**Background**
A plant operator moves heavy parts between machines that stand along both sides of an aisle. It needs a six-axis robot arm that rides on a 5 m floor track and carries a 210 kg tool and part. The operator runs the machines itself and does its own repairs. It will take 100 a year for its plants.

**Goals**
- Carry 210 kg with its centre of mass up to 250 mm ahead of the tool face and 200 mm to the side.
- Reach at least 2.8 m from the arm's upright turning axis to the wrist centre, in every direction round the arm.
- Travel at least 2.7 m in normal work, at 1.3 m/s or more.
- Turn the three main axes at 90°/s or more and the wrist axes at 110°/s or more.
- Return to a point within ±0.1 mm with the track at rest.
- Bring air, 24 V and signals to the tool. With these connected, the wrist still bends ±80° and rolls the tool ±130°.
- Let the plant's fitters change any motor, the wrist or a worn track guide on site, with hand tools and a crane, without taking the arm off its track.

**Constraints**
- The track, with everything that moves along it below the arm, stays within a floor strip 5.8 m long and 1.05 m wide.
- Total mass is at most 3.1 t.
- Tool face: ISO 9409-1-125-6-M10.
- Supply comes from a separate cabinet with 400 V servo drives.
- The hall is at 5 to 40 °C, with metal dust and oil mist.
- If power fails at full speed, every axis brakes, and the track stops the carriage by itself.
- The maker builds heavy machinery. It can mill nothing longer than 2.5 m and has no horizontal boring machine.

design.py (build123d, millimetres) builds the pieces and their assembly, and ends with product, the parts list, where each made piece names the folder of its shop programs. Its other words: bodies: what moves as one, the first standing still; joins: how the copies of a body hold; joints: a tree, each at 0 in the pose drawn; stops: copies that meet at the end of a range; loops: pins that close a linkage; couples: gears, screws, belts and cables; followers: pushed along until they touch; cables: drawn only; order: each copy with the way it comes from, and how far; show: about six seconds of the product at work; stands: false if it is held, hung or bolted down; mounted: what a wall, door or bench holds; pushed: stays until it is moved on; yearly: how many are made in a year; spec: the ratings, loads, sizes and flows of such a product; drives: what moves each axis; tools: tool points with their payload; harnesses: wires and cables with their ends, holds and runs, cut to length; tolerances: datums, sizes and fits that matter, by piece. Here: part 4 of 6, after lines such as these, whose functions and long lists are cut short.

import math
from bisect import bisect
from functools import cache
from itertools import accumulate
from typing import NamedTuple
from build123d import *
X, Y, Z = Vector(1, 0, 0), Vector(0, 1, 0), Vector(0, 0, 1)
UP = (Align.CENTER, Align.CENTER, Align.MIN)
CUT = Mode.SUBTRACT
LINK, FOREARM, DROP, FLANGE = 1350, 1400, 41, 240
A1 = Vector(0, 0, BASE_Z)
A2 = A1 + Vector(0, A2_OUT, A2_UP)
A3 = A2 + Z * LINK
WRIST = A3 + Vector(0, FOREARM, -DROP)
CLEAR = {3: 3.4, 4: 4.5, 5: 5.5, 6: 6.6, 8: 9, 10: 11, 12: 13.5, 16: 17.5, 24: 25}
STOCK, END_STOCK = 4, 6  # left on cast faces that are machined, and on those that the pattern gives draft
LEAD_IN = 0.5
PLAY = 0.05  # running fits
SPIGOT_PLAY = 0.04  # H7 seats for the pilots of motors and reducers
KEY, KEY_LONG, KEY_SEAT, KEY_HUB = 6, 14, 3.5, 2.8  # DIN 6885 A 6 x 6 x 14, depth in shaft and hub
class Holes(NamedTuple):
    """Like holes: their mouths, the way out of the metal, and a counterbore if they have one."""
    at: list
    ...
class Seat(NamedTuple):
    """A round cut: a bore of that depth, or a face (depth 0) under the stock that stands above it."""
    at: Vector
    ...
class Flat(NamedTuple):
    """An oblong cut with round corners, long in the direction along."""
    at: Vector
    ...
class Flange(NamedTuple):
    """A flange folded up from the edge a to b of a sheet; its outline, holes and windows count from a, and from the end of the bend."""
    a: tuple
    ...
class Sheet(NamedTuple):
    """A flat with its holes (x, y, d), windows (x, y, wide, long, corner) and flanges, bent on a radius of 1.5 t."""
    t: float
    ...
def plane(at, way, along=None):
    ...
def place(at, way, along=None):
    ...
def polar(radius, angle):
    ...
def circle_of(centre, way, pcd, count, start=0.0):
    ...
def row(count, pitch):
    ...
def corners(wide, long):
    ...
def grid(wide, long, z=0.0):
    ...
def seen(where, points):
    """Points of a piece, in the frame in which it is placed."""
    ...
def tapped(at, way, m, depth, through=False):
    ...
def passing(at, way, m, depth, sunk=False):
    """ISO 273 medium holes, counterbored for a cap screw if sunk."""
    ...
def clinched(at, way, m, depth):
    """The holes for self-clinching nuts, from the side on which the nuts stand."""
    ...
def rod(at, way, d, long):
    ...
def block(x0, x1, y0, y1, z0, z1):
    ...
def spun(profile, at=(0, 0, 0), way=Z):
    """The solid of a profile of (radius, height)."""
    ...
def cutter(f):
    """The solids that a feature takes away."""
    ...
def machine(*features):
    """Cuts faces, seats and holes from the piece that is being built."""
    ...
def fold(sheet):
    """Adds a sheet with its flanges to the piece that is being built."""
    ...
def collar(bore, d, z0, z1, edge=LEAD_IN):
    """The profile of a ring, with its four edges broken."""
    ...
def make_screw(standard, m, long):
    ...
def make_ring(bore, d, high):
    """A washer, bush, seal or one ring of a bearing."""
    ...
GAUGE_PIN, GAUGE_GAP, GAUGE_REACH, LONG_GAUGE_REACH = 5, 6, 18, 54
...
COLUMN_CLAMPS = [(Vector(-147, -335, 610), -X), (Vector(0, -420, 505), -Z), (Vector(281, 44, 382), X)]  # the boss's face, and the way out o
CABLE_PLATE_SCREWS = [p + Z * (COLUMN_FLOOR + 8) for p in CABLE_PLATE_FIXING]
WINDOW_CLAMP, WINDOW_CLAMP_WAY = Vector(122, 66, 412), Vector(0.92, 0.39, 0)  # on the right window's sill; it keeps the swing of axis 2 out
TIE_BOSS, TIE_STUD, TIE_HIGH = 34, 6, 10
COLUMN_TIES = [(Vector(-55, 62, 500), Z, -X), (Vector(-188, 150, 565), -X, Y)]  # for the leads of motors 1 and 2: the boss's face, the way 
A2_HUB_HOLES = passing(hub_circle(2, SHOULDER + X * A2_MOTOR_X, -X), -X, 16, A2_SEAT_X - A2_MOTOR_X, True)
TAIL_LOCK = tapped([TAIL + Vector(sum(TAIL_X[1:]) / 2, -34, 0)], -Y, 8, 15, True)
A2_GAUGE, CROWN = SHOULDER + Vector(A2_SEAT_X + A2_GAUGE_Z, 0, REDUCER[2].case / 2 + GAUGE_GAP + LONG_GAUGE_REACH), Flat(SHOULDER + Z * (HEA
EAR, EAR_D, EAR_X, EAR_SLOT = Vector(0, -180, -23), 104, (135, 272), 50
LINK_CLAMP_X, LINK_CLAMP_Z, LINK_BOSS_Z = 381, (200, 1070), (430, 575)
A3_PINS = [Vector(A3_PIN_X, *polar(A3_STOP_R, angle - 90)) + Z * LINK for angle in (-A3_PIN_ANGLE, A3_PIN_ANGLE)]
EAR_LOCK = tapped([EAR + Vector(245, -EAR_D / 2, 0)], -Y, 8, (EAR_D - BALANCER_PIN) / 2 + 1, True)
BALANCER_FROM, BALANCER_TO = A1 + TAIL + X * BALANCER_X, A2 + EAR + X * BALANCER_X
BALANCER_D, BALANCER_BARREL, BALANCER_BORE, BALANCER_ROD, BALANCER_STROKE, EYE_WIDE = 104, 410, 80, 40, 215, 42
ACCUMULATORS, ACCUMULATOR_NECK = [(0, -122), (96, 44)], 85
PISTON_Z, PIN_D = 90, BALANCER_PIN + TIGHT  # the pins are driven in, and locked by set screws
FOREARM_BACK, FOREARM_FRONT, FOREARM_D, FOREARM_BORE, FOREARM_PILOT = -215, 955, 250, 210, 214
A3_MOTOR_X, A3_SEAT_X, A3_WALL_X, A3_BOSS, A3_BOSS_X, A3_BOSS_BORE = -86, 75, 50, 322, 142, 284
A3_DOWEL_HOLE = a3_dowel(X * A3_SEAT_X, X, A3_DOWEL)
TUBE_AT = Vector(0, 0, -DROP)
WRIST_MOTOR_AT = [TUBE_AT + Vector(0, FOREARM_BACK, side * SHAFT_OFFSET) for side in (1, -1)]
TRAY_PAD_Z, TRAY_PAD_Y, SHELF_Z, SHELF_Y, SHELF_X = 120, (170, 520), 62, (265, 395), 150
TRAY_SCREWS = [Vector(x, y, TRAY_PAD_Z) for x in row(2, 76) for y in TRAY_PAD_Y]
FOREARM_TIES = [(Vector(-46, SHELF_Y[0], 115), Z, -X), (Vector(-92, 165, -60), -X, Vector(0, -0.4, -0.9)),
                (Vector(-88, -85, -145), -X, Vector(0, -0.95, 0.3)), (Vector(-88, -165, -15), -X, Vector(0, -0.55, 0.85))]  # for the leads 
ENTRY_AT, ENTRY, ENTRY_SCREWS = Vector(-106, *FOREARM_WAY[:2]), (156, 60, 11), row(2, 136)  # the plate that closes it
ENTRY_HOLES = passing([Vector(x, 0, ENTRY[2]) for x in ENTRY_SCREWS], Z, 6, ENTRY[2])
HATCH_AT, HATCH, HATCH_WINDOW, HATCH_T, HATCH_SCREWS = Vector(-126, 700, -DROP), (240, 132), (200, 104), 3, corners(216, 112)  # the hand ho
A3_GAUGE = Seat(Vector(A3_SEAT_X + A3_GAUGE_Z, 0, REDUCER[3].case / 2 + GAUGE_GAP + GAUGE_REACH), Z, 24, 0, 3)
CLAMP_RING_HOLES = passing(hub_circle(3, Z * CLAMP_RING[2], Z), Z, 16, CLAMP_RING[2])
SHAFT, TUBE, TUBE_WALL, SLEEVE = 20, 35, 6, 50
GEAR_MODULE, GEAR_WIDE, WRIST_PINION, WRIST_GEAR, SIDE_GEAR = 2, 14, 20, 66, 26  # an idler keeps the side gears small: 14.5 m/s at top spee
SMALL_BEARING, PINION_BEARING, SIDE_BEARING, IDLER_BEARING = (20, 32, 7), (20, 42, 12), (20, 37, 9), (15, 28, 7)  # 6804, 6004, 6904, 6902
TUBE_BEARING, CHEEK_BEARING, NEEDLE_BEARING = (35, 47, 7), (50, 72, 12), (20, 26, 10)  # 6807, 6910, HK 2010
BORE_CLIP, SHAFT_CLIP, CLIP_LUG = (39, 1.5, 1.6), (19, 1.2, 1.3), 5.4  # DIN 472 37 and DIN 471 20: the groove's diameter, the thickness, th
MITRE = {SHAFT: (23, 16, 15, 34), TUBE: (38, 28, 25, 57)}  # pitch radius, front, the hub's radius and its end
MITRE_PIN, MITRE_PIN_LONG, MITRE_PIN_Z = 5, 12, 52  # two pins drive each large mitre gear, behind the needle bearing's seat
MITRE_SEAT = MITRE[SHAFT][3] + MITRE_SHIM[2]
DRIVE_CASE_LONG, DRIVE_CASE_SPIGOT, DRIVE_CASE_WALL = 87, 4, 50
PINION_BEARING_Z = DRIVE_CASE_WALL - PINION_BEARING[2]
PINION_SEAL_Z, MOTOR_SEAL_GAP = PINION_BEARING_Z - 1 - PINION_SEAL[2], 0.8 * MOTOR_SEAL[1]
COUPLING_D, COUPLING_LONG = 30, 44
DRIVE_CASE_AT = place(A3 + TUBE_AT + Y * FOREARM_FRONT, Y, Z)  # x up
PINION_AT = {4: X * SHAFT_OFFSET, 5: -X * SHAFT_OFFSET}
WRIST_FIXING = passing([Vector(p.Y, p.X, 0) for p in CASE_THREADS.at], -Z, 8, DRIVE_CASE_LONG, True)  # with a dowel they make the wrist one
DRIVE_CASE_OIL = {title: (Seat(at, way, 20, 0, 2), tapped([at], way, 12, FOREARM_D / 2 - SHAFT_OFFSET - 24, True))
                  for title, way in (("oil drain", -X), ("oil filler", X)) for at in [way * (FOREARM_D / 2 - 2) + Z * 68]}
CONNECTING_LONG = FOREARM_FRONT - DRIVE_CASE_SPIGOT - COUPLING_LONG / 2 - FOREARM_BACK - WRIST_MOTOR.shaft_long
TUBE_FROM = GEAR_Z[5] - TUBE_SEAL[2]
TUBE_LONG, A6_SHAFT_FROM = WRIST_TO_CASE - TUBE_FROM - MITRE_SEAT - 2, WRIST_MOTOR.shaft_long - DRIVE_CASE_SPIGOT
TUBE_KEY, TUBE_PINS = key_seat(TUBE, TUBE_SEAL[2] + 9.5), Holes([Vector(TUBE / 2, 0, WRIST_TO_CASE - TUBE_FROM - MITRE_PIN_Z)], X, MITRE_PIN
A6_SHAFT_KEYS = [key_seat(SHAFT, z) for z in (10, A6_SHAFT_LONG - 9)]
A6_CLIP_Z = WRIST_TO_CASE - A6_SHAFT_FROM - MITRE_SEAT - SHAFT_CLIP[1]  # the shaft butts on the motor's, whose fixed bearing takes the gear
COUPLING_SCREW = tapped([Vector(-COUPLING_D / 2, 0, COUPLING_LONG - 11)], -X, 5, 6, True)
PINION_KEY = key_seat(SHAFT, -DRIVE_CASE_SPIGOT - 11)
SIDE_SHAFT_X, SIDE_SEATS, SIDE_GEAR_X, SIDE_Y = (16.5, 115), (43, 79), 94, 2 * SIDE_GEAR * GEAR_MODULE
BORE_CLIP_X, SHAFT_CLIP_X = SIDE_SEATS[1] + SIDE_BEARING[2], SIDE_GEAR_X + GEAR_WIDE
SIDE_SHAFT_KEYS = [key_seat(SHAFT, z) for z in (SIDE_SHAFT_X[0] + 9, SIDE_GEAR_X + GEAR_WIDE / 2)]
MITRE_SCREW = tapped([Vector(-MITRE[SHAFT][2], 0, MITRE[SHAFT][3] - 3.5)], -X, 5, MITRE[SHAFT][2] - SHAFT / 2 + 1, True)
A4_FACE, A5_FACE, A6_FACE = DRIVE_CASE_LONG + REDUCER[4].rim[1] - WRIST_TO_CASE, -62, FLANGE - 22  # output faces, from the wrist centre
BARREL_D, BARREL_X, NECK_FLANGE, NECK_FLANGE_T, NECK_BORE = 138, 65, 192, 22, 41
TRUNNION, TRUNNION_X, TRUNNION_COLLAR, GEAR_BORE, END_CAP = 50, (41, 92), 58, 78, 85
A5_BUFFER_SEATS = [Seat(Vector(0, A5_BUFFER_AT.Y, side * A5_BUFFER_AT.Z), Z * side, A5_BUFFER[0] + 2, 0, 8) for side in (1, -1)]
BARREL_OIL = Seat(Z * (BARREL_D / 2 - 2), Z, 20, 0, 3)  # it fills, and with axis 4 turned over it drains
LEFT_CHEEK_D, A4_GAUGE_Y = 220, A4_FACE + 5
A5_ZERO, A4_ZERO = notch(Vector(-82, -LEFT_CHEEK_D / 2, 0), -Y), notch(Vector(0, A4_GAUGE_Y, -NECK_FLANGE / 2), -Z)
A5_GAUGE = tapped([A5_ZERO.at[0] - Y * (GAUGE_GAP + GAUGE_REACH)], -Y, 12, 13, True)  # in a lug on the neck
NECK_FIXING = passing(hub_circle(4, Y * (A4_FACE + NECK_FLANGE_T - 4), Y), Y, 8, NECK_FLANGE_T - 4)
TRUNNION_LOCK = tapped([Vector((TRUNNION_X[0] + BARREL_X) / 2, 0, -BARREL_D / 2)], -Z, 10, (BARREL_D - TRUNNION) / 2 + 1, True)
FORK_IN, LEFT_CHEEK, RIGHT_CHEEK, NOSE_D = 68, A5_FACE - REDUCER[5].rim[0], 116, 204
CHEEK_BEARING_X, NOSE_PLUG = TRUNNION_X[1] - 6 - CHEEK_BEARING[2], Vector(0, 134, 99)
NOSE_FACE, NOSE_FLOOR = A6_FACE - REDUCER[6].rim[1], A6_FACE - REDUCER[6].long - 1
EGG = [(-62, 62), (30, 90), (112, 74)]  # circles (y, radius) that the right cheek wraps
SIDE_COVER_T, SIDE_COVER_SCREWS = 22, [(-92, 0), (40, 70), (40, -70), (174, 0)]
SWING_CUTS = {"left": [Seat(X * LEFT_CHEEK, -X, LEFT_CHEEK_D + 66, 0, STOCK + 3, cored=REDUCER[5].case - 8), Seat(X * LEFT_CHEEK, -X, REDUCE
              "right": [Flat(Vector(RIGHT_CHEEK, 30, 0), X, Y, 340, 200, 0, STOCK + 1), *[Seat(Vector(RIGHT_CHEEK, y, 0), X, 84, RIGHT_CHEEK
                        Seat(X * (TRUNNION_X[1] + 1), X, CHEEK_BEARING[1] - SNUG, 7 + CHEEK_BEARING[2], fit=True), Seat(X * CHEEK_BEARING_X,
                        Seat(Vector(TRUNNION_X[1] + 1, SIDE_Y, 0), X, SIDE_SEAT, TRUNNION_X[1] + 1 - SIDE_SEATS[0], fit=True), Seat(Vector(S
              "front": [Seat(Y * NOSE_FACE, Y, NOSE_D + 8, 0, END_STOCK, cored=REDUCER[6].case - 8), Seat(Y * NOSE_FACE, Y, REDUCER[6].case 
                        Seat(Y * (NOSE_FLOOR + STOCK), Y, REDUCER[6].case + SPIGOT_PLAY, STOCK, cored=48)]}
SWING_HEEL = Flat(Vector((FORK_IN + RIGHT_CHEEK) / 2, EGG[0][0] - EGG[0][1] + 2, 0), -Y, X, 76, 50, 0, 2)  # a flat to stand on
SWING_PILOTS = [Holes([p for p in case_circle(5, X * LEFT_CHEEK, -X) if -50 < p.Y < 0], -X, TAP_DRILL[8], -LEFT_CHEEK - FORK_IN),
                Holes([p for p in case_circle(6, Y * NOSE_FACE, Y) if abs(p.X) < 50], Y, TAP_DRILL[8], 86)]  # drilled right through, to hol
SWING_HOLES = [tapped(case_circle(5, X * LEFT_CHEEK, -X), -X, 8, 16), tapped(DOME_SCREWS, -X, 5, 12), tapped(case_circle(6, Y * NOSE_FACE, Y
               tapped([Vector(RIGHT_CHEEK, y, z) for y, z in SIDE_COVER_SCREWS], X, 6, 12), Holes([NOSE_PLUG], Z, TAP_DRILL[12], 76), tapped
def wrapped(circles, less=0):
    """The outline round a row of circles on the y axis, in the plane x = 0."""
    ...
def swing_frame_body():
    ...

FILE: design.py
@cache
def swing_frame_room():
    return [rod(-X * (FORK_IN - 1), -X, REDUCER[5].case - 8, 70), rod(Y * (NOSE_FLOOR + STOCK), Y, REDUCER[6].case - 8, 70), *cutter(Flat(Y * NOSE_FLOOR, Y, X, 70, 50, NOSE_FLOOR - SIDE_Y + 24.5, 10))]


@cache
def make_swing_frame():
    with BuildPart() as frame:
        add(swing_frame_body())
        add(swing_frame_room(), mode=CUT)
        machine(*(f for cuts in SWING_CUTS.values() for f in cuts), SWING_HEEL, A5_ZERO, *SWING_PILOTS, *SWING_HOLES)
        add(rod((BORE_CLIP_X, SIDE_Y, 0), X, BORE_CLIP[0], BORE_CLIP[2]), mode=CUT)
    return frame.part


DOME_HIGH, DOME_ROOM = 46, 27
DOME_BORE = REDUCER[5].flange + 1
DOME_PROFILE = [(0, DOME_ROOM), (DOME_BORE / 2, DOME_ROOM), (DOME_BORE / 2, 0), (LEFT_CHEEK_D / 2, 0), (LEFT_CHEEK_D / 2, 26), (106, 33), (94, 39), (60, 44), (20, DOME_HIGH), (0, DOME_HIGH)]

DOME_HOLES = passing(circle_of(Z * DOME_HIGH, Z, 208, 4), Z, 5, DOME_HIGH)._replace(head=10, sink=DOME_HIGH - 30)
SIDE_COVER_HOLES = passing([Vector(y, z, SIDE_COVER_T) for y, z in SIDE_COVER_SCREWS], Z, 6, SIDE_COVER_T, True)
SIDE_COVER_PLUG = Vector(-38, 0, SIDE_COVER_T - 2)
SIDE_COVER_CUTS = [Seat(SIDE_COVER_PLUG + Z * 2, Z, 60, 2), tapped([SIDE_COVER_PLUG], Z, 12, SIDE_COVER_T - 2, True)]
SIDE_COVER_EDGE = 5
SEAL_R, SEAL_CORD, SEAL_GROOVE = 61, 2.5, (3, 2)  # the O-ring is squeezed by a fifth


@cache
def make_dome_cover():
    with BuildPart() as cover:
        add(spun(DOME_PROFILE))
        machine(DOME_HOLES)
    return cover.part


def side_cover_outline():
    return Plane.YZ.to_local_coords(wrapped(EGG))


def seal_path():
    return Plane.YZ.to_local_coords(wrapped([(0, SEAL_R), (SIDE_Y, SEAL_R)])).outer_wire()


@cache
def make_cover_seal():
    with BuildPart() as seal:
        with BuildSketch(plane((0, SEAL_R, 0), X)):
            Circle(SEAL_CORD / 2)
        sweep(path=seal_path())
    return seal.part


@cache
def make_side_cover():
    with BuildPart() as cover:
        extrude(side_cover_outline(), SIDE_COVER_T, dir=Z)
        chamfer(cover.edges().group_by(Axis.Z)[-1], SIDE_COVER_EDGE)
        machine(*SIDE_COVER_CUTS, SIDE_COVER_HOLES)
        with BuildSketch(), Locations((SIDE_Y / 2, 0)):
            SlotCenterToCenter(SIDE_Y, 2 * SEAL_R + SEAL_GROOVE[0])
            SlotCenterToCenter(SIDE_Y, 2 * SEAL_R - SEAL_GROOVE[0], mode=CUT)
        extrude(amount=SEAL_GROOVE[1], mode=CUT)
    return cover.part


GUARD_D, GUARD_LONG = 258, 36
GUARD_PROFILE = [(NECK_FLANGE / 2 + 2, 0), (GUARD_D / 2, 0), (GUARD_D / 2, GUARD_LONG - 12), (GUARD_D / 2 - 12, GUARD_LONG), (NECK_FLANGE / 2 + 2, GUARD_LONG)]
GUARD_HOLES = passing(case_circle(4, Z * GUARD_LONG, Z), Z, 8, GUARD_LONG)._replace(head=15, sink=GUARD_LONG - 20)
GUARD_GAUGE = Seat(Vector(0, NECK_FLANGE / 2 + GAUGE_GAP + GAUGE_REACH, A4_GAUGE_Y - A4_FACE + REDUCER[4].start), Y, 24, 0, 10)  # underneath
A4_GAUGE = tapped([GUARD_GAUGE.at], Y, 12, GAUGE_GAP + GAUGE_REACH - 1, True)

# The tool flange follows ISO 9409-1-125-6-M10: six M10 and a 10 H7 pin on a circle of 125, and an 80 H7 recess.
FLANGE_D, FLANGE_T = 160, FLANGE - A6_FACE
FLANGE_PILOT, FLANGE_RECESS, FLANGE_RECESS_DEEP = REDUCER[6].hub + SPIGOT_PLAY, 80, 8
FLANGE_PROFILE = [(0, 0), (FLANGE_PILOT / 2, 0), (FLANGE_PILOT / 2, LEAD_IN - 3), (FLANGE_PILOT / 2 + LEAD_IN, -3), (FLANGE_D / 2 - LEAD_IN, -3), (FLANGE_D / 2, LEAD_IN - 3),
                  (FLANGE_D / 2, FLANGE_T - 1), (FLANGE_D / 2 - 1, FLANGE_T), (FLANGE_RECESS / 2 + LEAD_IN, FLANGE_T), (FLANGE_RECESS / 2, FLANGE_T - LEAD_IN),
                  (FLANGE_RECESS / 2, FLANGE_T - FLANGE_RECESS_DEEP), (0, FLANGE_T - FLANGE_RECESS_DEEP)]
FLANGE_FIXING = passing(hub_circle(6, Z * FLANGE_T, Z), Z, 8, FLANGE_T, True)
FLANGE_DOWEL = Holes(dowel_place(6, Vector(), Z), -Z, DOWEL, DOWEL_LONG / 2 + 1, "ream")
FLANGE_HOLES = [FLANGE_FIXING, tapped(circle_of(Z * FLANGE_T, Z, 125, 6), Z, 10, 13), Holes([Vector(0, -A6_GAUGE_R, FLANGE_T)], Z, A6_GAUGE, FLANGE_T + 3, "ream"),
                Holes([Vector(0, 62.5, FLANGE_T)], Z, 10, 12, "ream"), FLANGE_DOWEL]


@cache
def make_guard_ring():
    with BuildPart() as ring:
        add(spun(GUARD_PROFILE))
        machine(GUARD_HOLES, GUARD_GAUGE, A4_GAUGE)
    return ring.part


@cache
def make_tool_flange():
    with BuildPart() as flange:
        add(spun(FLANGE_PROFILE))
        machine(*FLANGE_HOLES)
    return flange.part


# ---------------------------------------------------------------- Dress pack
TRAY_T, TRAY_SPACER, RETURN_HIGH, COVER_T, FRAME_T = 4, 45, 135, 2, 30
TRAY_AT = Vector(0, 0, A3.Z + TRAY_PAD_Z + TRAY_SPACER)
RETURN_X, RETURN_Y, RETURN_TAIL, RETURN_SHOULDER = (-384, 66), (240, 930), (-256, -72), 388
HOSE_Z, HOSE_BEND, HOSE_BEND_Y, SPRING_Y = 68, 155, 440, (470, RETURN_Y[1])
TRAY_FIXING = [(p.X, p.Y + A3.Y) for p in TRAY_SCREWS]
COVER_SCREW_Y, COVER_SCREW_Z, FRAME_SCREW_X = (430, 660, 890), 24, (-340, -160, -70)
COVER_GRIP = COVER_T + 0.3 + TRAY_T
HOSE_END = Vector(-2 * HOSE_BEND, 700, HOSE_Z)
TRAY_WINDOW = (HOSE_END.X, 835, 90, 130, 20)  # the tool's lead and air hose come up through it, into the hose's mouth
INTERFACE, INTERFACE_AT = (60, 130, 44), Vector(-215, A3.Y + SHELF_Y[1], 0)


def return_outline(less, front):
    (x0, x1), slant = RETURN_X, less * math.tan(math.radians(22.5))
    return [(x1 - less, RETURN_SHOULDER + slant), (x1 - less, front), (x0 + less, front), (x0 + less, RETURN_SHOULDER + slant),
            (RETURN_TAIL[0] + slant, RETURN_Y[0] + less), (RETURN_TAIL[1] - slant, RETURN_Y[0] + less)]


def return_tray():
    a, b, c, d, e, f = return_outline(COVER_T + 0.3 + 2.5 * TRAY_T, RETURN_Y[1] + FRAME_T)
    start, end = RETURN_SHOULDER + 16, RETURN_Y[1] - 2
    holes = [(x, y, CLEAR[10]) for x, y in TRAY_FIXING] + [(x, RETURN_Y[1] + FRAME_T / 2, CLEAR[8]) for x in FRAME_SCREW_X] + [(HOSE_END.X, HOSE_END.Y, CLEAR[12])]
    holes += [(INTERFACE_AT.X, INTERFACE_AT.Y + y, CLEAR[6]) for y in row(2, 100)]
    return Sheet(TRAY_T, [a, b, c, d, e, f], holes, [TRAY_WINDOW], [Flange((a[0], start), (a[0], end), 28), Flange((c[0], end), (c[0], start), 28)])


def return_cover():
    """It is folded lying on its roof, so x runs the other way."""
    roof = [(-x, y) for x, y in return_outline(2.5 * COVER_T, RETURN_Y[1])][::-1]
    high, flanges = RETURN_HIGH - 2.5 * COVER_T, []
    for a, b in zip(roof, roof[1:] + roof[:1]):
        if a[1] != RETURN_Y[1] or b[1] != RETURN_Y[1]:
            reliefs, along = [COVER_T * (p[1] != RETURN_Y[1]) for p in (a, b)], (Vector(*b) - Vector(*a)).normalized()
            a, b = (tuple(Vector(*p) + along * inset)[:2] for p, inset in ((a, reliefs[0]), (b, -reliefs[1])))
            holes = [(abs(y - a[1]), high - COVER_SCREW_Z, 7.5) for y in COVER_SCREW_Y if a[0] == b[0]]
            long, ears = math.dist(a, b), [1.35 * relief for relief in reliefs]
            flanges.append(Flange(a, b, high, holes=holes, outline=[(0, 0), (long, 0), (long + ears[1], 3), (long + ears[1], high), (-ears[0], high), (-ears[0], 3)]))
    return Sheet(COVER_T, roof, flanges=flanges)


RETURN_TRAY, RETURN_COVER = return_tray(), return_cover()
TRAY_SIDE_HOLES = [clinched([Vector(x - side * COVER_GRIP, y, COVER_SCREW_Z) for y in COVER_SCREW_Y], -X * side, 6, TRAY_T) for x, side in zip(RETURN_X, (-1, 1))]
FRAME_SIZE = (RETURN_X[1] - RETURN_X[0] + 6, RETURN_HIGH - TRAY_T + 3, FRAME_T)
FRAME_OUTLET = Vector(sum(RETURN_X) / 2, HOSE_Z - TRAY_T - FRAME_SIZE[1] / 2, FRAME_T)
FRAME_CUTS = [Seat(FRAME_OUTLET, Z, HOSE + 16, 8), Seat(FRAME_OUTLET - Z * 8, Z, HOSE + 2, FRAME_T - 8)]
FRAME_HOLES = tapped([Vector(sum(RETURN_X) / 2 - x, -FRAME_SIZE[1] / 2, FRAME_T / 2) for x in FRAME_SCREW_X], -Y, 8, 24)
TRAY_SPACER_PROFILE = collar(CLEAR[10], 28, 0, TRAY_SPACER)


@cache
def make_return_tray():
    with BuildPart() as tray:
        fold(RETURN_TRAY)
        machine(*TRAY_SIDE_HOLES)
    return tray.part


@cache
def make_return_cover():
    with BuildPart() as cover:
        fold(RETURN_COVER)
    return cover.part


@cache
def make_outlet_frame():
    with BuildPart() as frame:
        Box(*FRAME_SIZE, align=UP)
        machine(*FRAME_CUTS, FRAME_HOLES)
    return frame.part


@cache
def make_tray_spacer():
    with BuildPart() as spacer:
        add(spun(TRAY_SPACER_PROFILE))
    return spacer.part


@cache
def make_return_hose():
    """The tool-side hose, from its clamp round the U and out through the frame."""
    left, end = HOSE_END.X, RETURN_Y[1] + FRAME_T + 20
    with BuildPart() as hose:
        with BuildLine(Plane.XY.offset(HOSE_Z)) as path:
            Line((left, HOSE_END.Y + 25), (left, HOSE_BEND_Y))
            ThreePointArc((left, HOSE_BEND_Y), (left / 2, HOSE_BEND_Y - HOSE_BEND), (0, HOSE_BEND_Y))
            Line((0, HOSE_BEND_Y), (0, end))
        with BuildSketch(plane((0, end, HOSE_Z), Y)):
            Circle(HOSE / 2)
            Circle(HOSE / 2 - 1.5, mode=CUT)
        sweep(path=path.wire())
    return hose.part


SPRING_D, SPRING_WIRE, SPRING_COILS, SPRING_FREE = 83, 5, 14, 540  # it pays out 375 of hose


@cache
def make_return_spring():
    return make_ring(SPRING_D - 2 * SPRING_WIRE, SPRING_D, SPRING_Y[1] - SPRING_Y[0])


@cache
def make_hose_clamp(hose, foot, wide=CLAMP_WIDE):
    """Two half shells round x, with a foot on -z."""
    with BuildPart() as clamp:
        add(spun(collar(hose, hose + 34, -wide / 2, wide / 2, 3), way=X))
        add(rod((0, 0, -foot), Z, wide - 4, foot - hose / 2 - 4))
        add([block(-11, 11, y - 11, y + 11, -13, 13) for y in row(2, hose + 38)])
        add(rod((0, 0, -foot), -Z, 12, 14))
    return clamp.part


@cache
def make_tie_mount():
    """A saddle on a stud; the bundle lies along x on its bridge."""
    with BuildPart() as mount:
        Cylinder(13, 3, align=UP)
        Box(24, 9, TIE_HIGH, align=UP)
        add(block(-6, 6, -5, 5, 3, TIE_HIGH - 3), mode=CUT)
        add(rod((0, 0, 0), -Z, TIE_STUD, 9))
    return mount.part


GUIDE_SOCKET = 3
GUIDE_TUBE = (84, 92, LINK_CLAMP_Z[1] - LINK_CLAMP_Z[0] - CLAMP_WIDE / 2 - GUIDE_SOCKET)  # the smooth tube along the link arm: it stands on the lower clamp and ends in the guide, and is wider for the hose to slide
GUIDE_SEAMS, GUIDE_SEAM = (140, 265, 635, 680, 780), (0.6, 4)  # below its top; depth and width


@cache
def make_guide_tube():
    (_, d, _), (deep, wide) = GUIDE_TUBE, GUIDE_SEAM
    with BuildPart() as tube:
        add(make_ring(*GUIDE_TUBE))
        add([Pos(0, 0, z) * make_ring(d - 2 * deep, d + 2, wide) for z in GUIDE_SEAMS], mode=CUT)
    return tube.part


@cache
def make_hose_guide():
    """A ring of two half shells, which grip the guide tube from below; the hose slides, turns and leans in its mouth."""
    throat, socket, mouth, rim = GUIDE_TUBE[0] / 2, GUIDE_TUBE[1] / 2, HOSE / 2 + 16, HOSE / 2 + 21
    with BuildPart() as guide:
        add(spun([(throat, 3), (mouth, 17), (rim - 3, 17), (rim, 14), (rim, -14), (rim - 3, -17), (socket, -17), (socket, -GUIDE_SOCKET), (throat, -GUIDE_SOCKET)], way=X))
        add([rod((0, 0, -CLAMP_FOOT), Z, 30, CLAMP_FOOT - mouth), rod((0, 0, -CLAMP_FOOT), -Z, 12, 14)])
        add([block(-11, 11, y - 9, y + 9, -13, 13) for y in row(2, 2 * rim + 8)])
    return guide.part


@cache
def make_interface_block():
    """The disconnection point for the tool-side length: a signal socket and an air coupling come in from +x, and two more go out to -x."""
    with BuildPart() as interface:
        with Locations((0, 0, -INTERFACE[2])):
            Box(*INTERFACE, align=UP)
        add([rod(p, -X, 22, INTERFACE_THROUGH) for p in INTERFACE_SOCKETS])
        machine(INTERFACE_HOLES)
    return interface.part


INTERFACE_HOLES = tapped([Vector(0, y, 0) for y in row(2, 100)], Z, 6, 12)
INTERFACE_THROUGH = INTERFACE[0] + 28
INTERFACE_SOCKETS = [Vector(INTERFACE_THROUGH / 2, y, -INTERFACE[2] / 2 - 3) for y in row(2, 44)]
SET_GROMMET, DRESS_GROMMET = (30, 8, 30), (-24, -6, 16)  # x, y, bore
CABLE_PLATE_HOLES = passing([p + Z * CABLE_PLATE_T for p in CABLE_PLATE_FIXING], Z, 8, CABLE_PLATE_T)


@cache
def make_cable_plate():
    """A split plate with rubber grommets, which grips both bundles at either end of their loop in the base."""
    with BuildPart() as plate:
        with BuildSketch(), Locations((0, 6)):
            RectangleRounded(*CABLE_PLATE, 8)
        extrude(amount=CABLE_PLATE_T)
        add([rod((x, y, 0), Z, d, CABLE_PLATE_T) for x, y, d in (SET_GROMMET, DRESS_GROMMET)], mode=CUT)
        machine(CABLE_PLATE_HOLES)
    return plate.part


# The hose holder on the flange: x runs up its rod, z along axis 6.
HOLDER_T, HOLDER_D, HOLDER_LUG, HOLDER_LEAN, HOLDER_ROD, HOLDER_ROD_LONG = 20, 190, 116, 25, 28, 215
HOLDER_HOSE = Vector(207, 96, HOLDER_T / 2)
HOLDER_SLIT, HOLDER_EAR, HOLDER_EAR_WIDE = 6, 120, 44
HOLDER_SCREW = passing([Vector(-HOLDER_EAR + 13, HOLDER_EAR_WIDE / 2, HOLDER_T / 2)], Y, 8, (HOLDER_EAR_WIDE - HOLDER_SLIT) / 2)
HOLDER_HOLES = [HOLDER_SCREW, tapped([Vector(-HOLDER_EAR + 13, -HOLDER_EAR_WIDE / 2, HOLDER_T / 2)], -Y, 8, (HOLDER_EAR_WIDE - HOLDER_SLIT) / 2, True), tapped([Vector(HOLDER_LUG, 0, HOLDER_T / 2)], X, 12, 21)]
HOLDER_BORE, HOLDER_LOCKS = FLANGE_D + 0.2, row(2, 20)
HOLDER_STUD, HOLDER_STUD_LONG, HOLDER_RELIEF, HOLDER_RELIEF_LONG = 12, 19, 9.2, 4
HOLDER_ROD_PROFILE = [(0, -HOLDER_STUD_LONG), (HOLDER_STUD / 2 - 1, -HOLDER_STUD_LONG), (HOLDER_STUD / 2, 1 - HOLDER_STUD_LONG), (HOLDER_STUD / 2, 0),
                      (HOLDER_ROD / 2, 0), (HOLDER_ROD / 2, HOLDER_ROD_LONG - 2), (HOLDER_ROD / 2 - 2, HOLDER_ROD_LONG), (0, HOLDER_ROD_LONG)]


@cache
def holder_outline():
    with BuildSketch() as outline:
        Circle(HOLDER_D / 2)
        with Locations(((HOLDER_LUG - HOLDER_EAR) / 2, 0)):
            Rectangle(HOLDER_LUG + HOLDER_EAR, HOLDER_EAR_WIDE)
        fillet([v for v in outline.vertices() if abs(math.hypot(v.X, v.Y) - HOLDER_D / 2) < 0.01 and abs(v.Y) > 1], 11)
        Circle(HOLDER_BORE / 2, mode=CUT)
        Rectangle(HOLDER_EAR, HOLDER_SLIT, align=(Align.MAX, Align.CENTER), mode=CUT)
    return outline.sketch.face()


@cache
def make_holder_ring():
    with BuildPart() as ring:
        extrude(holder_outline(), HOLDER_T, dir=Z)
        machine(*HOLDER_HOLES)
    return ring.part


@cache
def make_holder_rod():
    with BuildPart() as stem:
        add(spun(HOLDER_ROD_PROFILE))
        add(Pos(0, 0, -HOLDER_RELIEF_LONG) * make_ring(HOLDER_RELIEF, HOLDER_ROD, HOLDER_RELIEF_LONG), mode=CUT)
    return stem.part


@cache
def make_hose_holder():
    """A ball-jointed hose end on a collar that is screwed to the rod; about the hose's axis."""
    with BuildPart() as holder:
        add(spun([(HOSE / 2, -48), (50, -48), (56, -26), (72, -22), (76, -8), (76, 14), (68, 30), (56, 34), (54, 50), (HOSE / 2, 50)]))
        add(block(-20, 20, -HOLDER_HOSE.Y - 26, -60, -22, 22))
        add(rod((-30, -HOLDER_HOSE.Y, 0), X, HOLDER_ROD + PLAY, 60), mode=CUT)
        add([rod((x, -HOLDER_HOSE.Y, 0), -Y, 8, 30) for x in HOLDER_LOCKS], mode=CUT)
    return holder.part


# ---------------------------------------------------------------- Where the copies lie
def at_holes(holes, where=Location()):
    """The faces on which the screws in these holes bear."""
    return [where * place(p - holes.way * holes.sink, holes.way) for p in holes.at]


def set_screws(holes, reach, long, where):
    """Set screws whose tips bear on a shaft that lies so far down their holes."""
    return [at * Pos(0, 0, long - reach) for at in at_holes(holes, where)]


def on_socket_plate(x, z):
    return place(SOCKET_PLATE_AT + Vector(x, BED_FACE_Y, z), Y)


def on_seat(seat, where):
    return where * place(seat.at, seat.way)


def along_y(y, z=0.0, turn=0.0):
    """On or beside the forearm's axis, from the front face of the forearm; x points up."""
    return DRIVE_CASE_AT * Pos(z, 0, y) * Rot(0, 0, turn)


def key_places(where, seats):
    return [where * Pos(s.at - X * KEY_SEAT) for s in seats]


SIDES = [Pos(0, BED_MID, 0) * Rot(0, 0, turn) for turn in (0, 180)]  # the near and the far half of the bed
NEAR_BEAM_AT, FAR_BEAM_AT = (Pos(side * GAUGE / 2, BED_MID, FOOT_T) for side in (1, -1))
BASE_AT, LINK_AT, FOREARM_AT, WRIST_AT = Pos(A1), Pos(A2), Pos(A3), Pos(WRIST)
PINION_TURN = -math.degrees((DRIVE_Y - RACK_MID) % (math.pi * RACK_MODULE) / (PINION_TEETH * RACK_MODULE / 2))
DRIVE_PLATE_AT, DRIVE_CASE_ON = Pos(DRIVE_AT), Pos(DRIVE_AT + Z * DRIVE_PLATE_T)
DRIVE_SOCKETS = [DRIVE_CASE_ON * place((x, 63, z), Y, -X) for x, z in ((10, 36), (-15, 100))]
BRACKET_AT, CHAIN_AT = place((0, CARRIAGE_END, CARRIAGE_Z), -Y), Pos(0, CHAIN_BEND, CHAIN_LOW + CHAIN_R)
LID_AT = BOX_FACE.location * Pos(LID_X, BOX_SLOPE / 2, LID_GAP)
BOARD_ON = BOX_BACK_AT * Pos(*BOARD_AT, BOARD_UP)
BALANCER_AT = place(BALANCER_FROM, BALANCER_TO - BALANCER_FROM, X)
MESH = 180 / WRIST_PINION
SIDE_AT = [place(WRIST + Y * y, X, Y) * Rot(0, 0, turn) for y, turn in ((0, 0), (SIDE_Y, 180))]
IDLER_AT = place(WRIST + Vector(SIDE_GEAR_X, SIDE_Y / 2, 0), X, Y) * Rot(0, 0, 180 / SIDE_GEAR)
LINE_AT = {axis: along_y(0, p.X, MESH) for axis, p in PINION_AT.items()}
SHAFT_AT = {axis: at * Pos(0, 0, -DRIVE_CASE_SPIGOT - COUPLING_LONG / 2 - CONNECTING_LONG) for axis, at in LINE_AT.items()}
TUBE_ON, A6_SHAFT_ON = along_y(TUBE_FROM), along_y(A6_SHAFT_FROM)
GUARD_AT, FLANGE_AT = place(WRIST + Y * (A4_FACE - REDUCER[4].start), Y), place(WRIST + Y * A6_FACE, Y)
DOME_AT, SIDE_COVER_AT = place(WRIST + X * LEFT_CHEEK, -X), place(WRIST + X * RIGHT_CHEEK, X)
HOLDER_AT = place(WRIST + Y * (A6_FACE - 1), Y, Vector(-polar(1, HOLDER_LEAN)[1], 0, polar(1, HOLDER_LEAN)[0]))
HOSE_HOLDER_AT = HOLDER_AT * Pos(HOLDER_HOSE)
TRAY_ON = Pos(TRAY_AT)
FRAME_AT = TRAY_ON * place((sum(RETURN_X) / 2, RETURN_Y[1], TRAY_T + FRAME_SIZE[1] / 2), Y, -X)
REDUCER_AT = {1: Pos(A1 + Z * BASE_SEAT), 2: place(A2 + X * A2_SEAT_X, X), 3: place(A3 + X * A3_SEAT_X, X),
              4: place(WRIST + Y * A4_FACE, -Y), 5: place(WRIST + X * A5_FACE, -X), 6: place(WRIST + Y * A6_FACE, -Y)}
MOTOR_AT = {1: place(A1 + A1_MOTOR, -Z, -X), 2: place(A2 + X * A2_MOTOR_X, X, -Z), 3: place(A3 + X * A3_MOTOR_X, X, Z),
            4: place(A3 + WRIST_MOTOR_AT[0], Y, -X), 5: place(A3 + WRIST_MOTOR_AT[1], Y, -X), 6: place(A3 + TUBE_AT + Y * (FOREARM_FRONT - DRIVE_CASE_SPIGOT), Y, -X)}
MOTOR = {axis: MAIN_MOTOR if axis <= 3 else WRIST_MOTOR for axis in MOTOR_AT}
ROTOR_AT = {axis: at if axis <= 3 else at * Rot(0, 0, 90 + MESH * (axis < 6)) for axis, at in MOTOR_AT.items()}
SOCKET_WAY = {1: Y, 2: -Y, 3: Y, 4: Y, 5: Y, 6: -Y}
SOCKET_AT = {axis: [place(p, Plane(at).x_dir, SOCKET_WAY[axis]) for p in seen(at, socket_places(MOTOR[axis]))] for axis, at in MOTOR_AT.items()}
INPUT_LONG = {1: A1_MOTOR_Z - BASE_SEAT - REDUCER[1].long + 40, 2: A2_SEAT_X - A2_MOTOR_X + REDUCER[2].long - 9, 3: A3_SEAT_X - A3_MOTOR_X + REDUCER[3].long - 12}
CLAMP_RING_AT = place(A3 + X * A3_WALL_X, -X)
ENTRY_ON, HATCH_ON, STOP_COVER_AT = place(A3 + ENTRY_AT, -X), place(A3 + HATCH_AT, -X), Pos(A1 + Z * A1_STOP_TOP)
X1_AT, X2_AT = (on_socket_plate(x, BED_ROWS[0]) * Rot(0, 0, 90) for x in BED_HANS.values())
X30_AT = BOX_FACE.location * Pos(*MOTOR_SOCKET, 0)
EARTH_AT = [place(SOCKET_PLATE_AT + BED_EARTH.at[0], Y), BOX_FACE.location * Pos(*EARTH_STUD, 0)]
RING_TERMINAL = 0.8
CLAMP_WAYS = [Vector(0, -0.8, -0.6), Vector(0.94, 0.34, 0), Vector(0, 1, 0.05)]
LINK_HOLDERS = [place(A2 + Vector(LINK_CLAMP_X + CLAMP_FOOT, 0, z), X, Z) for z in LINK_CLAMP_Z]

AT = {
    "Cross member": [Pos(0, BED_MID + y, FOOT_T) for y in MEMBER_Y],
    "Foot": [side * Pos(BEAM_IN, y, 0) for side in SIDES for y in row(4, FOOT_PITCH)],
    "Gusset": [side * place((BEAM_OUT, y + s + GUSSET_T / 2, FOOT_T), -Y) for side in SIDES for y in row(4, FOOT_PITCH) for s in row(2, FOOT_LONG - GUSSET_T)],
    "End post": [side * place((x, -BED_LONG / 2 - POST_T, FOOT_T), Y, -X) for side in SIDES for x in row(2, GAUGE)],
    "Track buffer": [side * place((x, -BED_LONG / 2, BUFFER_Z), Y) for side in SIDES for x in row(2, GAUGE)],
    "Rail seat": [side * place((BEAM_OUT, y, RAIL_Z), X) for side in SIDES for y in row(2, SEAT_LONG)],
    "Rail bedding": [side * place((RAIL_IN, 0, RAIL_Z), X) for side in SIDES],
    "Rail": [side * place((RAIL_IN, y, RAIL_Z), X) for side in SIDES for y in row(BED_LONG // RAIL_LONG, RAIL_LONG)],
    "Rack": [Pos(RACK_X, RACK_MID + y, RACK_Z) for y in row(RACK_COUNT, RACK_LONG)],
    "Deck": [side * Pos(0, -BED_LONG / 4, DECK_Z) for side in SIDES],
    "Overtravel switch": [Pos(BEAM_OUT, y, SWITCH_Z) for y in SWITCH_Y],
    "Grommet": at_holes(SWITCH_EXITS, NEAR_BEAM_AT),
    "M4 clinch nut": at_holes(BED_NUTS, Pos(SOCKET_PLATE_AT)) + at_holes(BOX_HOOD_HOLES[1], BOX_HOOD_AT),
    "M5 clinch nut": at_holes(BOX_HOOD_HOLES[0], BOX_HOOD_AT),
    "Earth stud": [at * Pos(0, 0, -BOX_T) for at in EARTH_AT],
    "Earth nut": [at * Pos(0, 0, RING_TERMINAL * k) for k, at in enumerate(EARTH_AT)],
    "Lid ring": [BOX_FACE.location * Pos(x, y, 0) for x, y in LID_SCREWS],
    "Cable plate": [Pos(A1 + Z * CABLE_PLATE_SCREWS[0].Z), BASE_AT * BASE_PLATE_AT],
    "Heavy-duty socket": [X1_AT, X30_AT],
    "Right roller housing": HOUSING_AT[1],
    "Left roller housing": HOUSING_AT[-1],
    "Roller stud": ROLLER_AT,
    "Roller ring": ROLLER_AT,
    "Roller nut": [at * Pos(0, 0, -ROLLER_GRIP - 12) for at in ROLLER_AT],
    "Stop block": STOP_AT,
    "Switch dog": [Pos(DOG_X, CARRIAGE_MID - ROLLER_Y, HOUSING_LOW - DOG[2])],
    "Bracket gusset": [place((x - BRACKET_T / 2, CARRIAGE_END - BRACKET_T, CHAIN_TOP - CHAIN_HIGH / 2 - BRACKET_T), X, -Y) for x in row(2, BRACKET_WIDE - 30)],
    "Chain nut": [place((x, CHAIN_END - 16, CHAIN_TOP - CHAIN_HIGH / 2 - BRACKET_T), -Z) for x in CHAIN_FIXING],
    "A3 dowel": [place(A3 + p, X, p) for p in A3_DOWEL_HOLE.at],
    "Reducer cap": [REDUCER_AT[axis] * Pos(0, 0, REDUCER[axis].long - REDUCER_CAP[1]) for axis in (2, 3)],
    "Riser pad": PAD_PLACES,
    "Riser post": [Pos(x, y, PAD_Z + PAD_T) for x, y in corners(*RISER_POST_AT)],
    "Base pin": [Pos(A1 + BASE_PINS[0])],
    "Diamond pin": [place(A1 + BASE_PINS[1], Z, BASE_PINS[0] - BASE_PINS[1])],
    "Drive plate washer": [DRIVE_PLATE_AT * Pos(s.at) for s in DRIVE_PLATE_SLOTS],
    "Jack nut": at_holes(JACK_THREADS, JACK_AT),
    "Base washer": at_holes(BASE_FIXING, BASE_AT),
    "Board standoff": [BOARD_ON * Pos(x, y, -BOARD_UP) for x, y in BOARD_SCREWS],
    "Track drive socket": DRIVE_SOCKETS,

    "Mastering cartridge": [*at_holes(A1_GAUGE, BASE_AT), on_seat(A3_GAUGE, FOREARM_AT), *at_holes(A4_GAUGE, GUARD_AT), *at_holes(A5_GAUGE, WRIST_AT)],
    "Long mastering cartridge": [Pos(A1 + A2_GAUGE)],
    "Oil plug": [*(on_seat(seat, DRIVE_CASE_AT) for seat, _ in DRIVE_CASE_OIL.values()), on_seat(BARREL_OIL, WRIST_AT), SIDE_COVER_AT * Pos(SIDE_COVER_PLUG), Pos(WRIST + NOSE_PLUG)],
    "Buffer block": [Pos(A1 + Z * (A1_STOP_Z + A1_BUFFER[2] / 2)) * Rot(0, turn, 0) for turn in (180, 0)],
    "Elbow buffer": [place(A2 + p, -X) for p in A3_PINS],
    "Wrist buffer": [on_seat(seat, WRIST_AT) for seat in A5_BUFFER_SEATS],
    "Output pin": [REDUCER_AT[axis] * dowel_at(*dowel_place(axis, Vector(), -Z)) for axis in DOWEL_ANGLE],
    "Input seal": [place(A2 + X * (A2_SEAT_X - 20), X), place(A3 + X * (A3_SEAT_X - 14), X)],
    "Shoulder buffer": [place(A1 + p, X) for p in BUFFER_AT],
    "Accumulator": [BALANCER_AT * place((x, y, BALANCER_BARREL - 35 - ACCUMULATOR_NECK), -Z) for x, y in ACCUMULATORS],
    "Hose clamp": [*(place(A1 + at + way * CLAMP_FOOT, way, run) for (at, way), run in zip(COLUMN_CLAMPS, CLAMP_WAYS)),
                   LINK_HOLDERS[0], place(A3 + Vector(SHELF_X, SHELF_Y[1], SHELF_Z + CLAMP_FOOT), Z, -X)],
    "Connecting shaft": list(SHAFT_AT.values()),
    "Coupling": [*(at * Pos(0, 0, -DRIVE_CASE_SPIGOT - COUPLING_LONG) for at in LINE_AT.values()),
                 *(at * Pos(0, 0, -COUPLING_LONG / 2) for at in SHAFT_AT.values()), along_y(A6_SHAFT_FROM - COUPLING_LONG / 2)],
    "Key": [*(k for at in LINE_AT.values() for k in key_places(at, [PINION_KEY])), *key_places(TUBE_ON, [TUBE_KEY]), *key_places(A6_SHAFT_ON, A6_SHAFT_KEYS),
            *(k for at in SIDE_AT for k in key_places(at, SIDE_SHAFT_KEYS))],
    "Shaft bearing inner": [at * Pos(0, 0, -DRIVE_CASE_SPIGOT) for at in LINE_AT.values()],
    "Pinion bearing inner": [at * Pos(0, 0, PINION_BEARING_Z) for at in LINE_AT.values()],
    "Pinion seal": [at * Pos(0, 0, PINION_SEAL_Z) for at in LINE_AT.values()],
    "Side bearing inner": [at * Pos(0, 0, x) for at in SIDE_AT for x in SIDE_SEATS],
    "Idler bearing inner": [IDLER_AT * Pos(0, 0, z) for z in (0, IDLER_BEARING[2])],
    "Tube bearing inner": [place(WRIST + Y * y, Y) for y in (A4_FACE, -58 - TUBE_BEARING[2])],
    "Side shaft": SIDE_AT,
    "Side gear": [at * Pos(0, 0, SIDE_GEAR_X) for at in SIDE_AT],
    "Bore clip": [at * Pos(0, 0, BORE_CLIP_X) for at in SIDE_AT],
    "Shaft clip": [*(at * Pos(0, 0, SHAFT_CLIP_X) for at in SIDE_AT), A6_SHAFT_ON * Pos(0, 0, A6_CLIP_Z)],
    "Mitre spacer": [at * Pos(0, 0, MITRE_SEAT) for at in SIDE_AT],
    "Gear spacer": [at * Pos(0, 0, BORE_CLIP_X) for at in SIDE_AT],
    "Large mitre gear": [place(WRIST, -Y, Z), place(WRIST, -X)],
    "Small mitre gear": [place(WRIST, -Y, Z), *SIDE_AT, place(WRIST + Y * SIDE_Y, Y)],
    "Tray spacer": [Pos(A3 + p) for p in TRAY_SCREWS],
}
AT |= {f"{name} bearing outer": AT[f"{name} bearing inner"] for name in ("Shaft", "Pinion", "Side", "Idler", "Tube")}
AT["Gear pin"] = [at * place(way * (MITRE[TUBE][2] - MITRE_PIN_LONG - LEAD_IN) + Z * MITRE_PIN_Z, way) for at in AT["Large mitre gear"] for way in (X, -X)]
AT["Mitre shim"] = [at * Pos(0, 0, MITRE[SHAFT][3]) for at in AT["Small mitre gear"][:3]]
AT["M6 clinch nut"] = at_holes(CHAIN_ANCHOR, AT["Deck"][1]) + [at for sides, where in ((TRAY_SIDE_HOLES, TRAY_ON), (JUNCTION_NUTS, Pos(SOCKET_PLATE_AT))) for holes in sides for at in at_holes(holes, where)]
for axis, reducer in REDUCER.items():
    AT[f"A{axis} main bearing"] = [REDUCER_AT[axis] * Pos(0, 0, z) for z in reducer.races[:2]]
for size, axes in (("Main", (1, 2, 3)), ("Wrist", (4, 5, 6))):
    AT[f"{size} motor"] = [MOTOR_AT[axis] for axis in axes]
    AT[f"{size} motor socket"] = [at for axis in axes for at in SOCKET_AT[axis]]
    AT[f"{size} motor rotor"] = [ROTOR_AT[axis] for axis in axes]
    AT[f"{size} motor brake"] = [MOTOR_AT[axis] * Pos(0, 0, 40 - MOTOR[axis].long) for axis in axes]
    AT[f"{size} motor resolver"] = [MOTOR_AT[axis] * Pos(0, 0, 8 - MOTOR[axis].long) for axis in axes]
AT["M16 panel socket"] = [*(on_socket_plate(*p) for p in BED_SOCKETS[16]), place(A1 + AIR_SOCKET, -Z)]
AT["M20 panel socket"] = [BOX_FACE.location * Pos(x, y, 0) for x, y in (DATA_SOCKET, MEDIA_SOCKET)] + [on_socket_plate(*p) for p in BED_SOCKETS[20]]
for size in ("M16", "M20"):
    AT[f"{size} lock nut"] = [at * Pos(0, 0, -BOX_T - 4) for at in AT[f"{size} panel socket"]]
AT["Thin hose clamp"] = [place(A3 + Vector(SHELF_X, SHELF_Y[0], SHELF_Z + CLAMP_FOOT), Z, -X), place(A1 + WINDOW_CLAMP + Z * CLAMP_FOOT, Z, WINDOW_CLAMP_WAY)]
AT["Tie mount"] = [place(origin + at, way, along) for origin, ties in ((A1, COLUMN_TIES), (A3, FOREARM_TIES)) for at, way, along in ties]

CAP_SCREW, BUTTON_SCREW, HEXAGON_BOLT, SET_SCREW = "ISO4762", "ISO7380", "ISO4017", "ISO4026"
SCREWS = {  # standard, thread, length, places
    "Rail screw": (CAP_SCREW, 10, 30, [s for at in AT["Rail"] for s in at_holes(RAIL_HOLES, at)]),
    "Rack screw": (CAP_SCREW, 8, 30, [s for at in AT["Rack"] for s in at_holes(RACK_HOLES, at)]),
    "Deck screw": (BUTTON_SCREW, 6, 12, [Pos(x, BED_MID + y, DECK_Z + DECK_T + extra) for y, extra in zip(MEMBER_Y, (DECK_T, DECK_T, DECK_T, None, SOCKET_PLATE_T, 0, 0)) if extra is not None for x in row(2, 2 * DECK_SCREW_X)]),
    "Switch screw": (CAP_SCREW, 5, 20, [s for at in AT["Overtravel switch"] for s in at_holes(SWITCH_FIXING, at)]),
    "Junction screw": (BUTTON_SCREW, 6, 12, [place(SOCKET_PLATE_AT + p - h.way * JUNCTION_GRIP, -h.way) for h in JUNCTION_NUTS for p in h.at]),
    "Anchor screw": (CAP_SCREW, 6, 16, at_holes(CHAIN_FOOT_HOLES, CHAIN_AT)),
    "Socket screw": (CAP_SCREW, 4, 12, [at * Pos(p) for at, size in ((X1_AT, ARM_SOCKET), (X2_AT, TRACK_SOCKET), (X30_AT, ARM_SOCKET)) for p in grid(*size.screws, 5)]),
    "Carriage screw": (CAP_SCREW, 16, 30, at_holes(CARRIAGE_SCREWS, CARRIAGE_AT)),
    "Riser screw": (CAP_SCREW, 12, 30, at_holes(RISER_SCREWS, CARRIAGE_AT)),
    "Stop screw": (CAP_SCREW, 12, 40, [s for at in STOP_AT for s in at_holes(STOP_HOLES, at)]),
    "Dog screw": (CAP_SCREW, 6, 14, [s for at in AT["Switch dog"] for s in at_holes(DOG_HOLES, at)]),
    "Drive plate screw": (CAP_SCREW, 12, 50, [at * Pos(0, 0, HEAVY_WASHER[2]) for at in AT["Drive plate washer"]]),
    "Jack block screw": (CAP_SCREW, 10, 25, at_holes(JACK_FIXING, JACK_AT)),
    "Jack screw": (HEXAGON_BOLT, 8, JACK_SCREW_LONG, set_screws(JACK_THREADS, JACK[0] + JACK_GAP, JACK_SCREW_LONG, JACK_AT)),
    "Drive screw": (CAP_SCREW, 10, 20, at_holes(DRIVE_FIXING, DRIVE_PLATE_AT)),
    "Pinion screw": (CAP_SCREW, 12, 30, [place((DRIVE_AT.X, DRIVE_Y, RACK_Z - 5), -Z)]),
    "Bracket screw": (CAP_SCREW, 8, 16, [BRACKET_AT * Pos(x, CARRIAGE_T / 2, BRACKET_T) for x in CHAIN_SCREWS]),
    "Chain screw": (CAP_SCREW, 6, 20, [Pos(x, CHAIN_END - 16, CHAIN_TOP - CHAIN_HIGH / 2 + 8) for x in CHAIN_FIXING]),
    "Base bolt": (HEXAGON_BOLT, 24, 80, [at * Pos(0, 0, 4) for at in AT["Base washer"]]),
    "Box screw": (CAP_SCREW, 8, 16, [place(A1 + p - Y * BOX_T, -Y) for p in BOX_SCREWS]),
    "Lid screw": (BUTTON_SCREW, 5, 10, [at * Pos(0, 0, LID_GAP + BOX_LID.t) for at in AT["Lid ring"]]),
    "Board screw": (CAP_SCREW, 3, 6, [at * Pos(0, 0, BOARD_UP + 1.6) for at in AT["Board standoff"]]),
    "Stop cover screw": (BUTTON_SCREW, 8, 25, at_holes(STOP_COVER_HOLES, STOP_COVER_AT)),
    "Sun gear screw": (CAP_SCREW, SHAFT_THREAD.d, 35, [at * Pos(0, 0, MAIN_MOTOR.shaft_long + INPUT_WEB) for at in AT["Main motor"]]),
    "A1 output screw": (CAP_SCREW, 16, 55, at_holes(BASE_HUB_HOLES, BASE_AT)),
    "A2 output screw": (CAP_SCREW, 16, 45, at_holes(A2_HUB_HOLES, BASE_AT)),
    "A3 output screw": (CAP_SCREW, 16, 55, at_holes(CLAMP_RING_HOLES, CLAMP_RING_AT)),
    "A4 output screw": (CAP_SCREW, 8, 30, at_holes(NECK_FIXING, WRIST_AT)),
    "A5 output screw": (CAP_SCREW, 8, 65, at_holes(hub_holes(5), REDUCER_AT[5])),
    "A6 output screw": (CAP_SCREW, 8, 25, at_holes(FLANGE_FIXING, FLANGE_AT)),
    "A1 case screw": (CAP_SCREW, 12, 45, at_holes(case_holes(1), REDUCER_AT[1])),
    "A2 case screw": (CAP_SCREW, 12, 45, at_holes(case_holes(2), REDUCER_AT[2])),
    "A3 case screw": (CAP_SCREW, 10, 40, at_holes(case_holes(3), REDUCER_AT[3])),
    "A4 case screw": (CAP_SCREW, 8, 200, at_holes(GUARD_HOLES, GUARD_AT)),
    "Drive case screw": (CAP_SCREW, 8, 90, at_holes(WRIST_FIXING, DRIVE_CASE_AT)),
    "A5 case screw": (CAP_SCREW, 8, 30, at_holes(case_holes(5), REDUCER_AT[5])),
    "A6 case screw": (CAP_SCREW, 8, 25, at_holes(case_holes(6), REDUCER_AT[6])),
    "Main motor screw": (CAP_SCREW, 12, 35, [s for at in AT["Main motor"] for s in at_holes(motor_fixing(MAIN_MOTOR), at)]),
    "Wrist motor screw": (CAP_SCREW, 8, 25, [s for at in AT["Wrist motor"] for s in at_holes(motor_fixing(WRIST_MOTOR), at)]),
    "Tail pin screw": (SET_SCREW, 8, 12, set_screws(TAIL_LOCK, TAIL.Y - TAIL_LOCK.at[0].Y - PIN_D / 2, 12, BASE_AT)),
    "Ear pin screw": (SET_SCREW, 8, 30, set_screws(EAR_LOCK, (EAR_D - PIN_D) / 2, 30, LINK_AT)),
    "Trunnion screw": (SET_SCREW, 10, 40, set_screws(TRUNNION_LOCK, (BARREL_D - TRUNNION) / 2, 40, WRIST_AT)),
    "Coupling screw": (SET_SCREW, 5, 5, [s for k in (0, 1, 4) for s in at_holes(COUPLING_SCREW, AT["Coupling"][k])]),
    "Gear screw": (SET_SCREW, 5, 5, [s for at in AT["Small mitre gear"] for s in set_screws(MITRE_SCREW, MITRE[SHAFT][2] - SHAFT / 2, 5, at)]),
    "Entry screw": (CAP_SCREW, 6, 20, at_holes(ENTRY_HOLES, ENTRY_ON)),
    "Hatch screw": (BUTTON_SCREW, 6, 12, [HATCH_ON * Pos(x, y, HATCH_T) for x, y in HATCH_SCREWS]),
    "Dome screw": (CAP_SCREW, 5, 40, at_holes(DOME_HOLES, DOME_AT)),
    "Side cover screw": (CAP_SCREW, 6, 25, at_holes(SIDE_COVER_HOLES, SIDE_COVER_AT)),
    "Cable plate screw": (CAP_SCREW, 8, 35, [s for at in AT["Cable plate"] for s in at_holes(CABLE_PLATE_HOLES, at)]),
    "Tray screw": (CAP_SCREW, 10, 65, [TRAY_ON * Pos(x, y, TRAY_T) for x, y in TRAY_FIXING]),
    "Frame screw": (BUTTON_SCREW, 8, 25, [TRAY_ON * place((x, RETURN_Y[1] + FRAME_T / 2, 0), -Z) for x in FRAME_SCREW_X]),
    "Interface screw": (CAP_SCREW, 6, 14, [TRAY_ON * Pos(INTERFACE_AT + p + Z * TRAY_T) for p in INTERFACE_HOLES.at]),
    "Cover screw": (BUTTON_SCREW, 6, 12, [TRAY_ON * place(p - h.way * COVER_GRIP, -h.way) for h in TRAY_SIDE_HOLES for p in h.at]),
    "Holder screw": (CAP_SCREW, 8, 40, at_holes(HOLDER_SCREW, HOLDER_AT)),
    "Holder set screw": (SET_SCREW, 8, 12, [HOSE_HOLDER_AT * place((x, -HOLDER_HOSE.Y - HOLDER_ROD / 2 - 12, 0), -Y) for x in HOLDER_LOCKS]),
}


def screws(name):
    standard, m, long, places = SCREWS[name]
    return [at * make_screw(standard, m, long) for at in places]


if __name__ == "__main__":
    assembly = Compound(children=[
        NEAR_BEAM_AT * make_beam(True),  # Near beam-1
        FAR_BEAM_AT * make_beam(False),  # Far beam-1
        *[at * make_cross_member() for at in AT["Cross member"]],  # Cross member
        *[at * make_foot() for at in AT["Foot"]],  # Foot
        *[at * make_gusset() for at in AT["Gusset"]],  # Gusset
        *[at * make_end_post() for at in AT["End post"]],  # End post
        *[at * make_rail_seat() for at in AT["Rail seat"]],  # Rail seat
        *[at * make_rail_bedding() for at in AT["Rail bedding"]],  # Rail bedding
        Pos(RACK_SEAT_X, RACK_MID, RACK_Z) * make_rack_bedding(),  # Rack bedding-1
        *[at * make_rail() for at in AT["Rail"]],  # Rail
        *[at * make_rack() for at in AT["Rack"]],  # Rack
        *[at * make_deck() for at in AT["Deck"]],  # Deck
        *[at * make_overtravel_switch() for at in AT["Overtravel switch"]],  # Overtravel switch
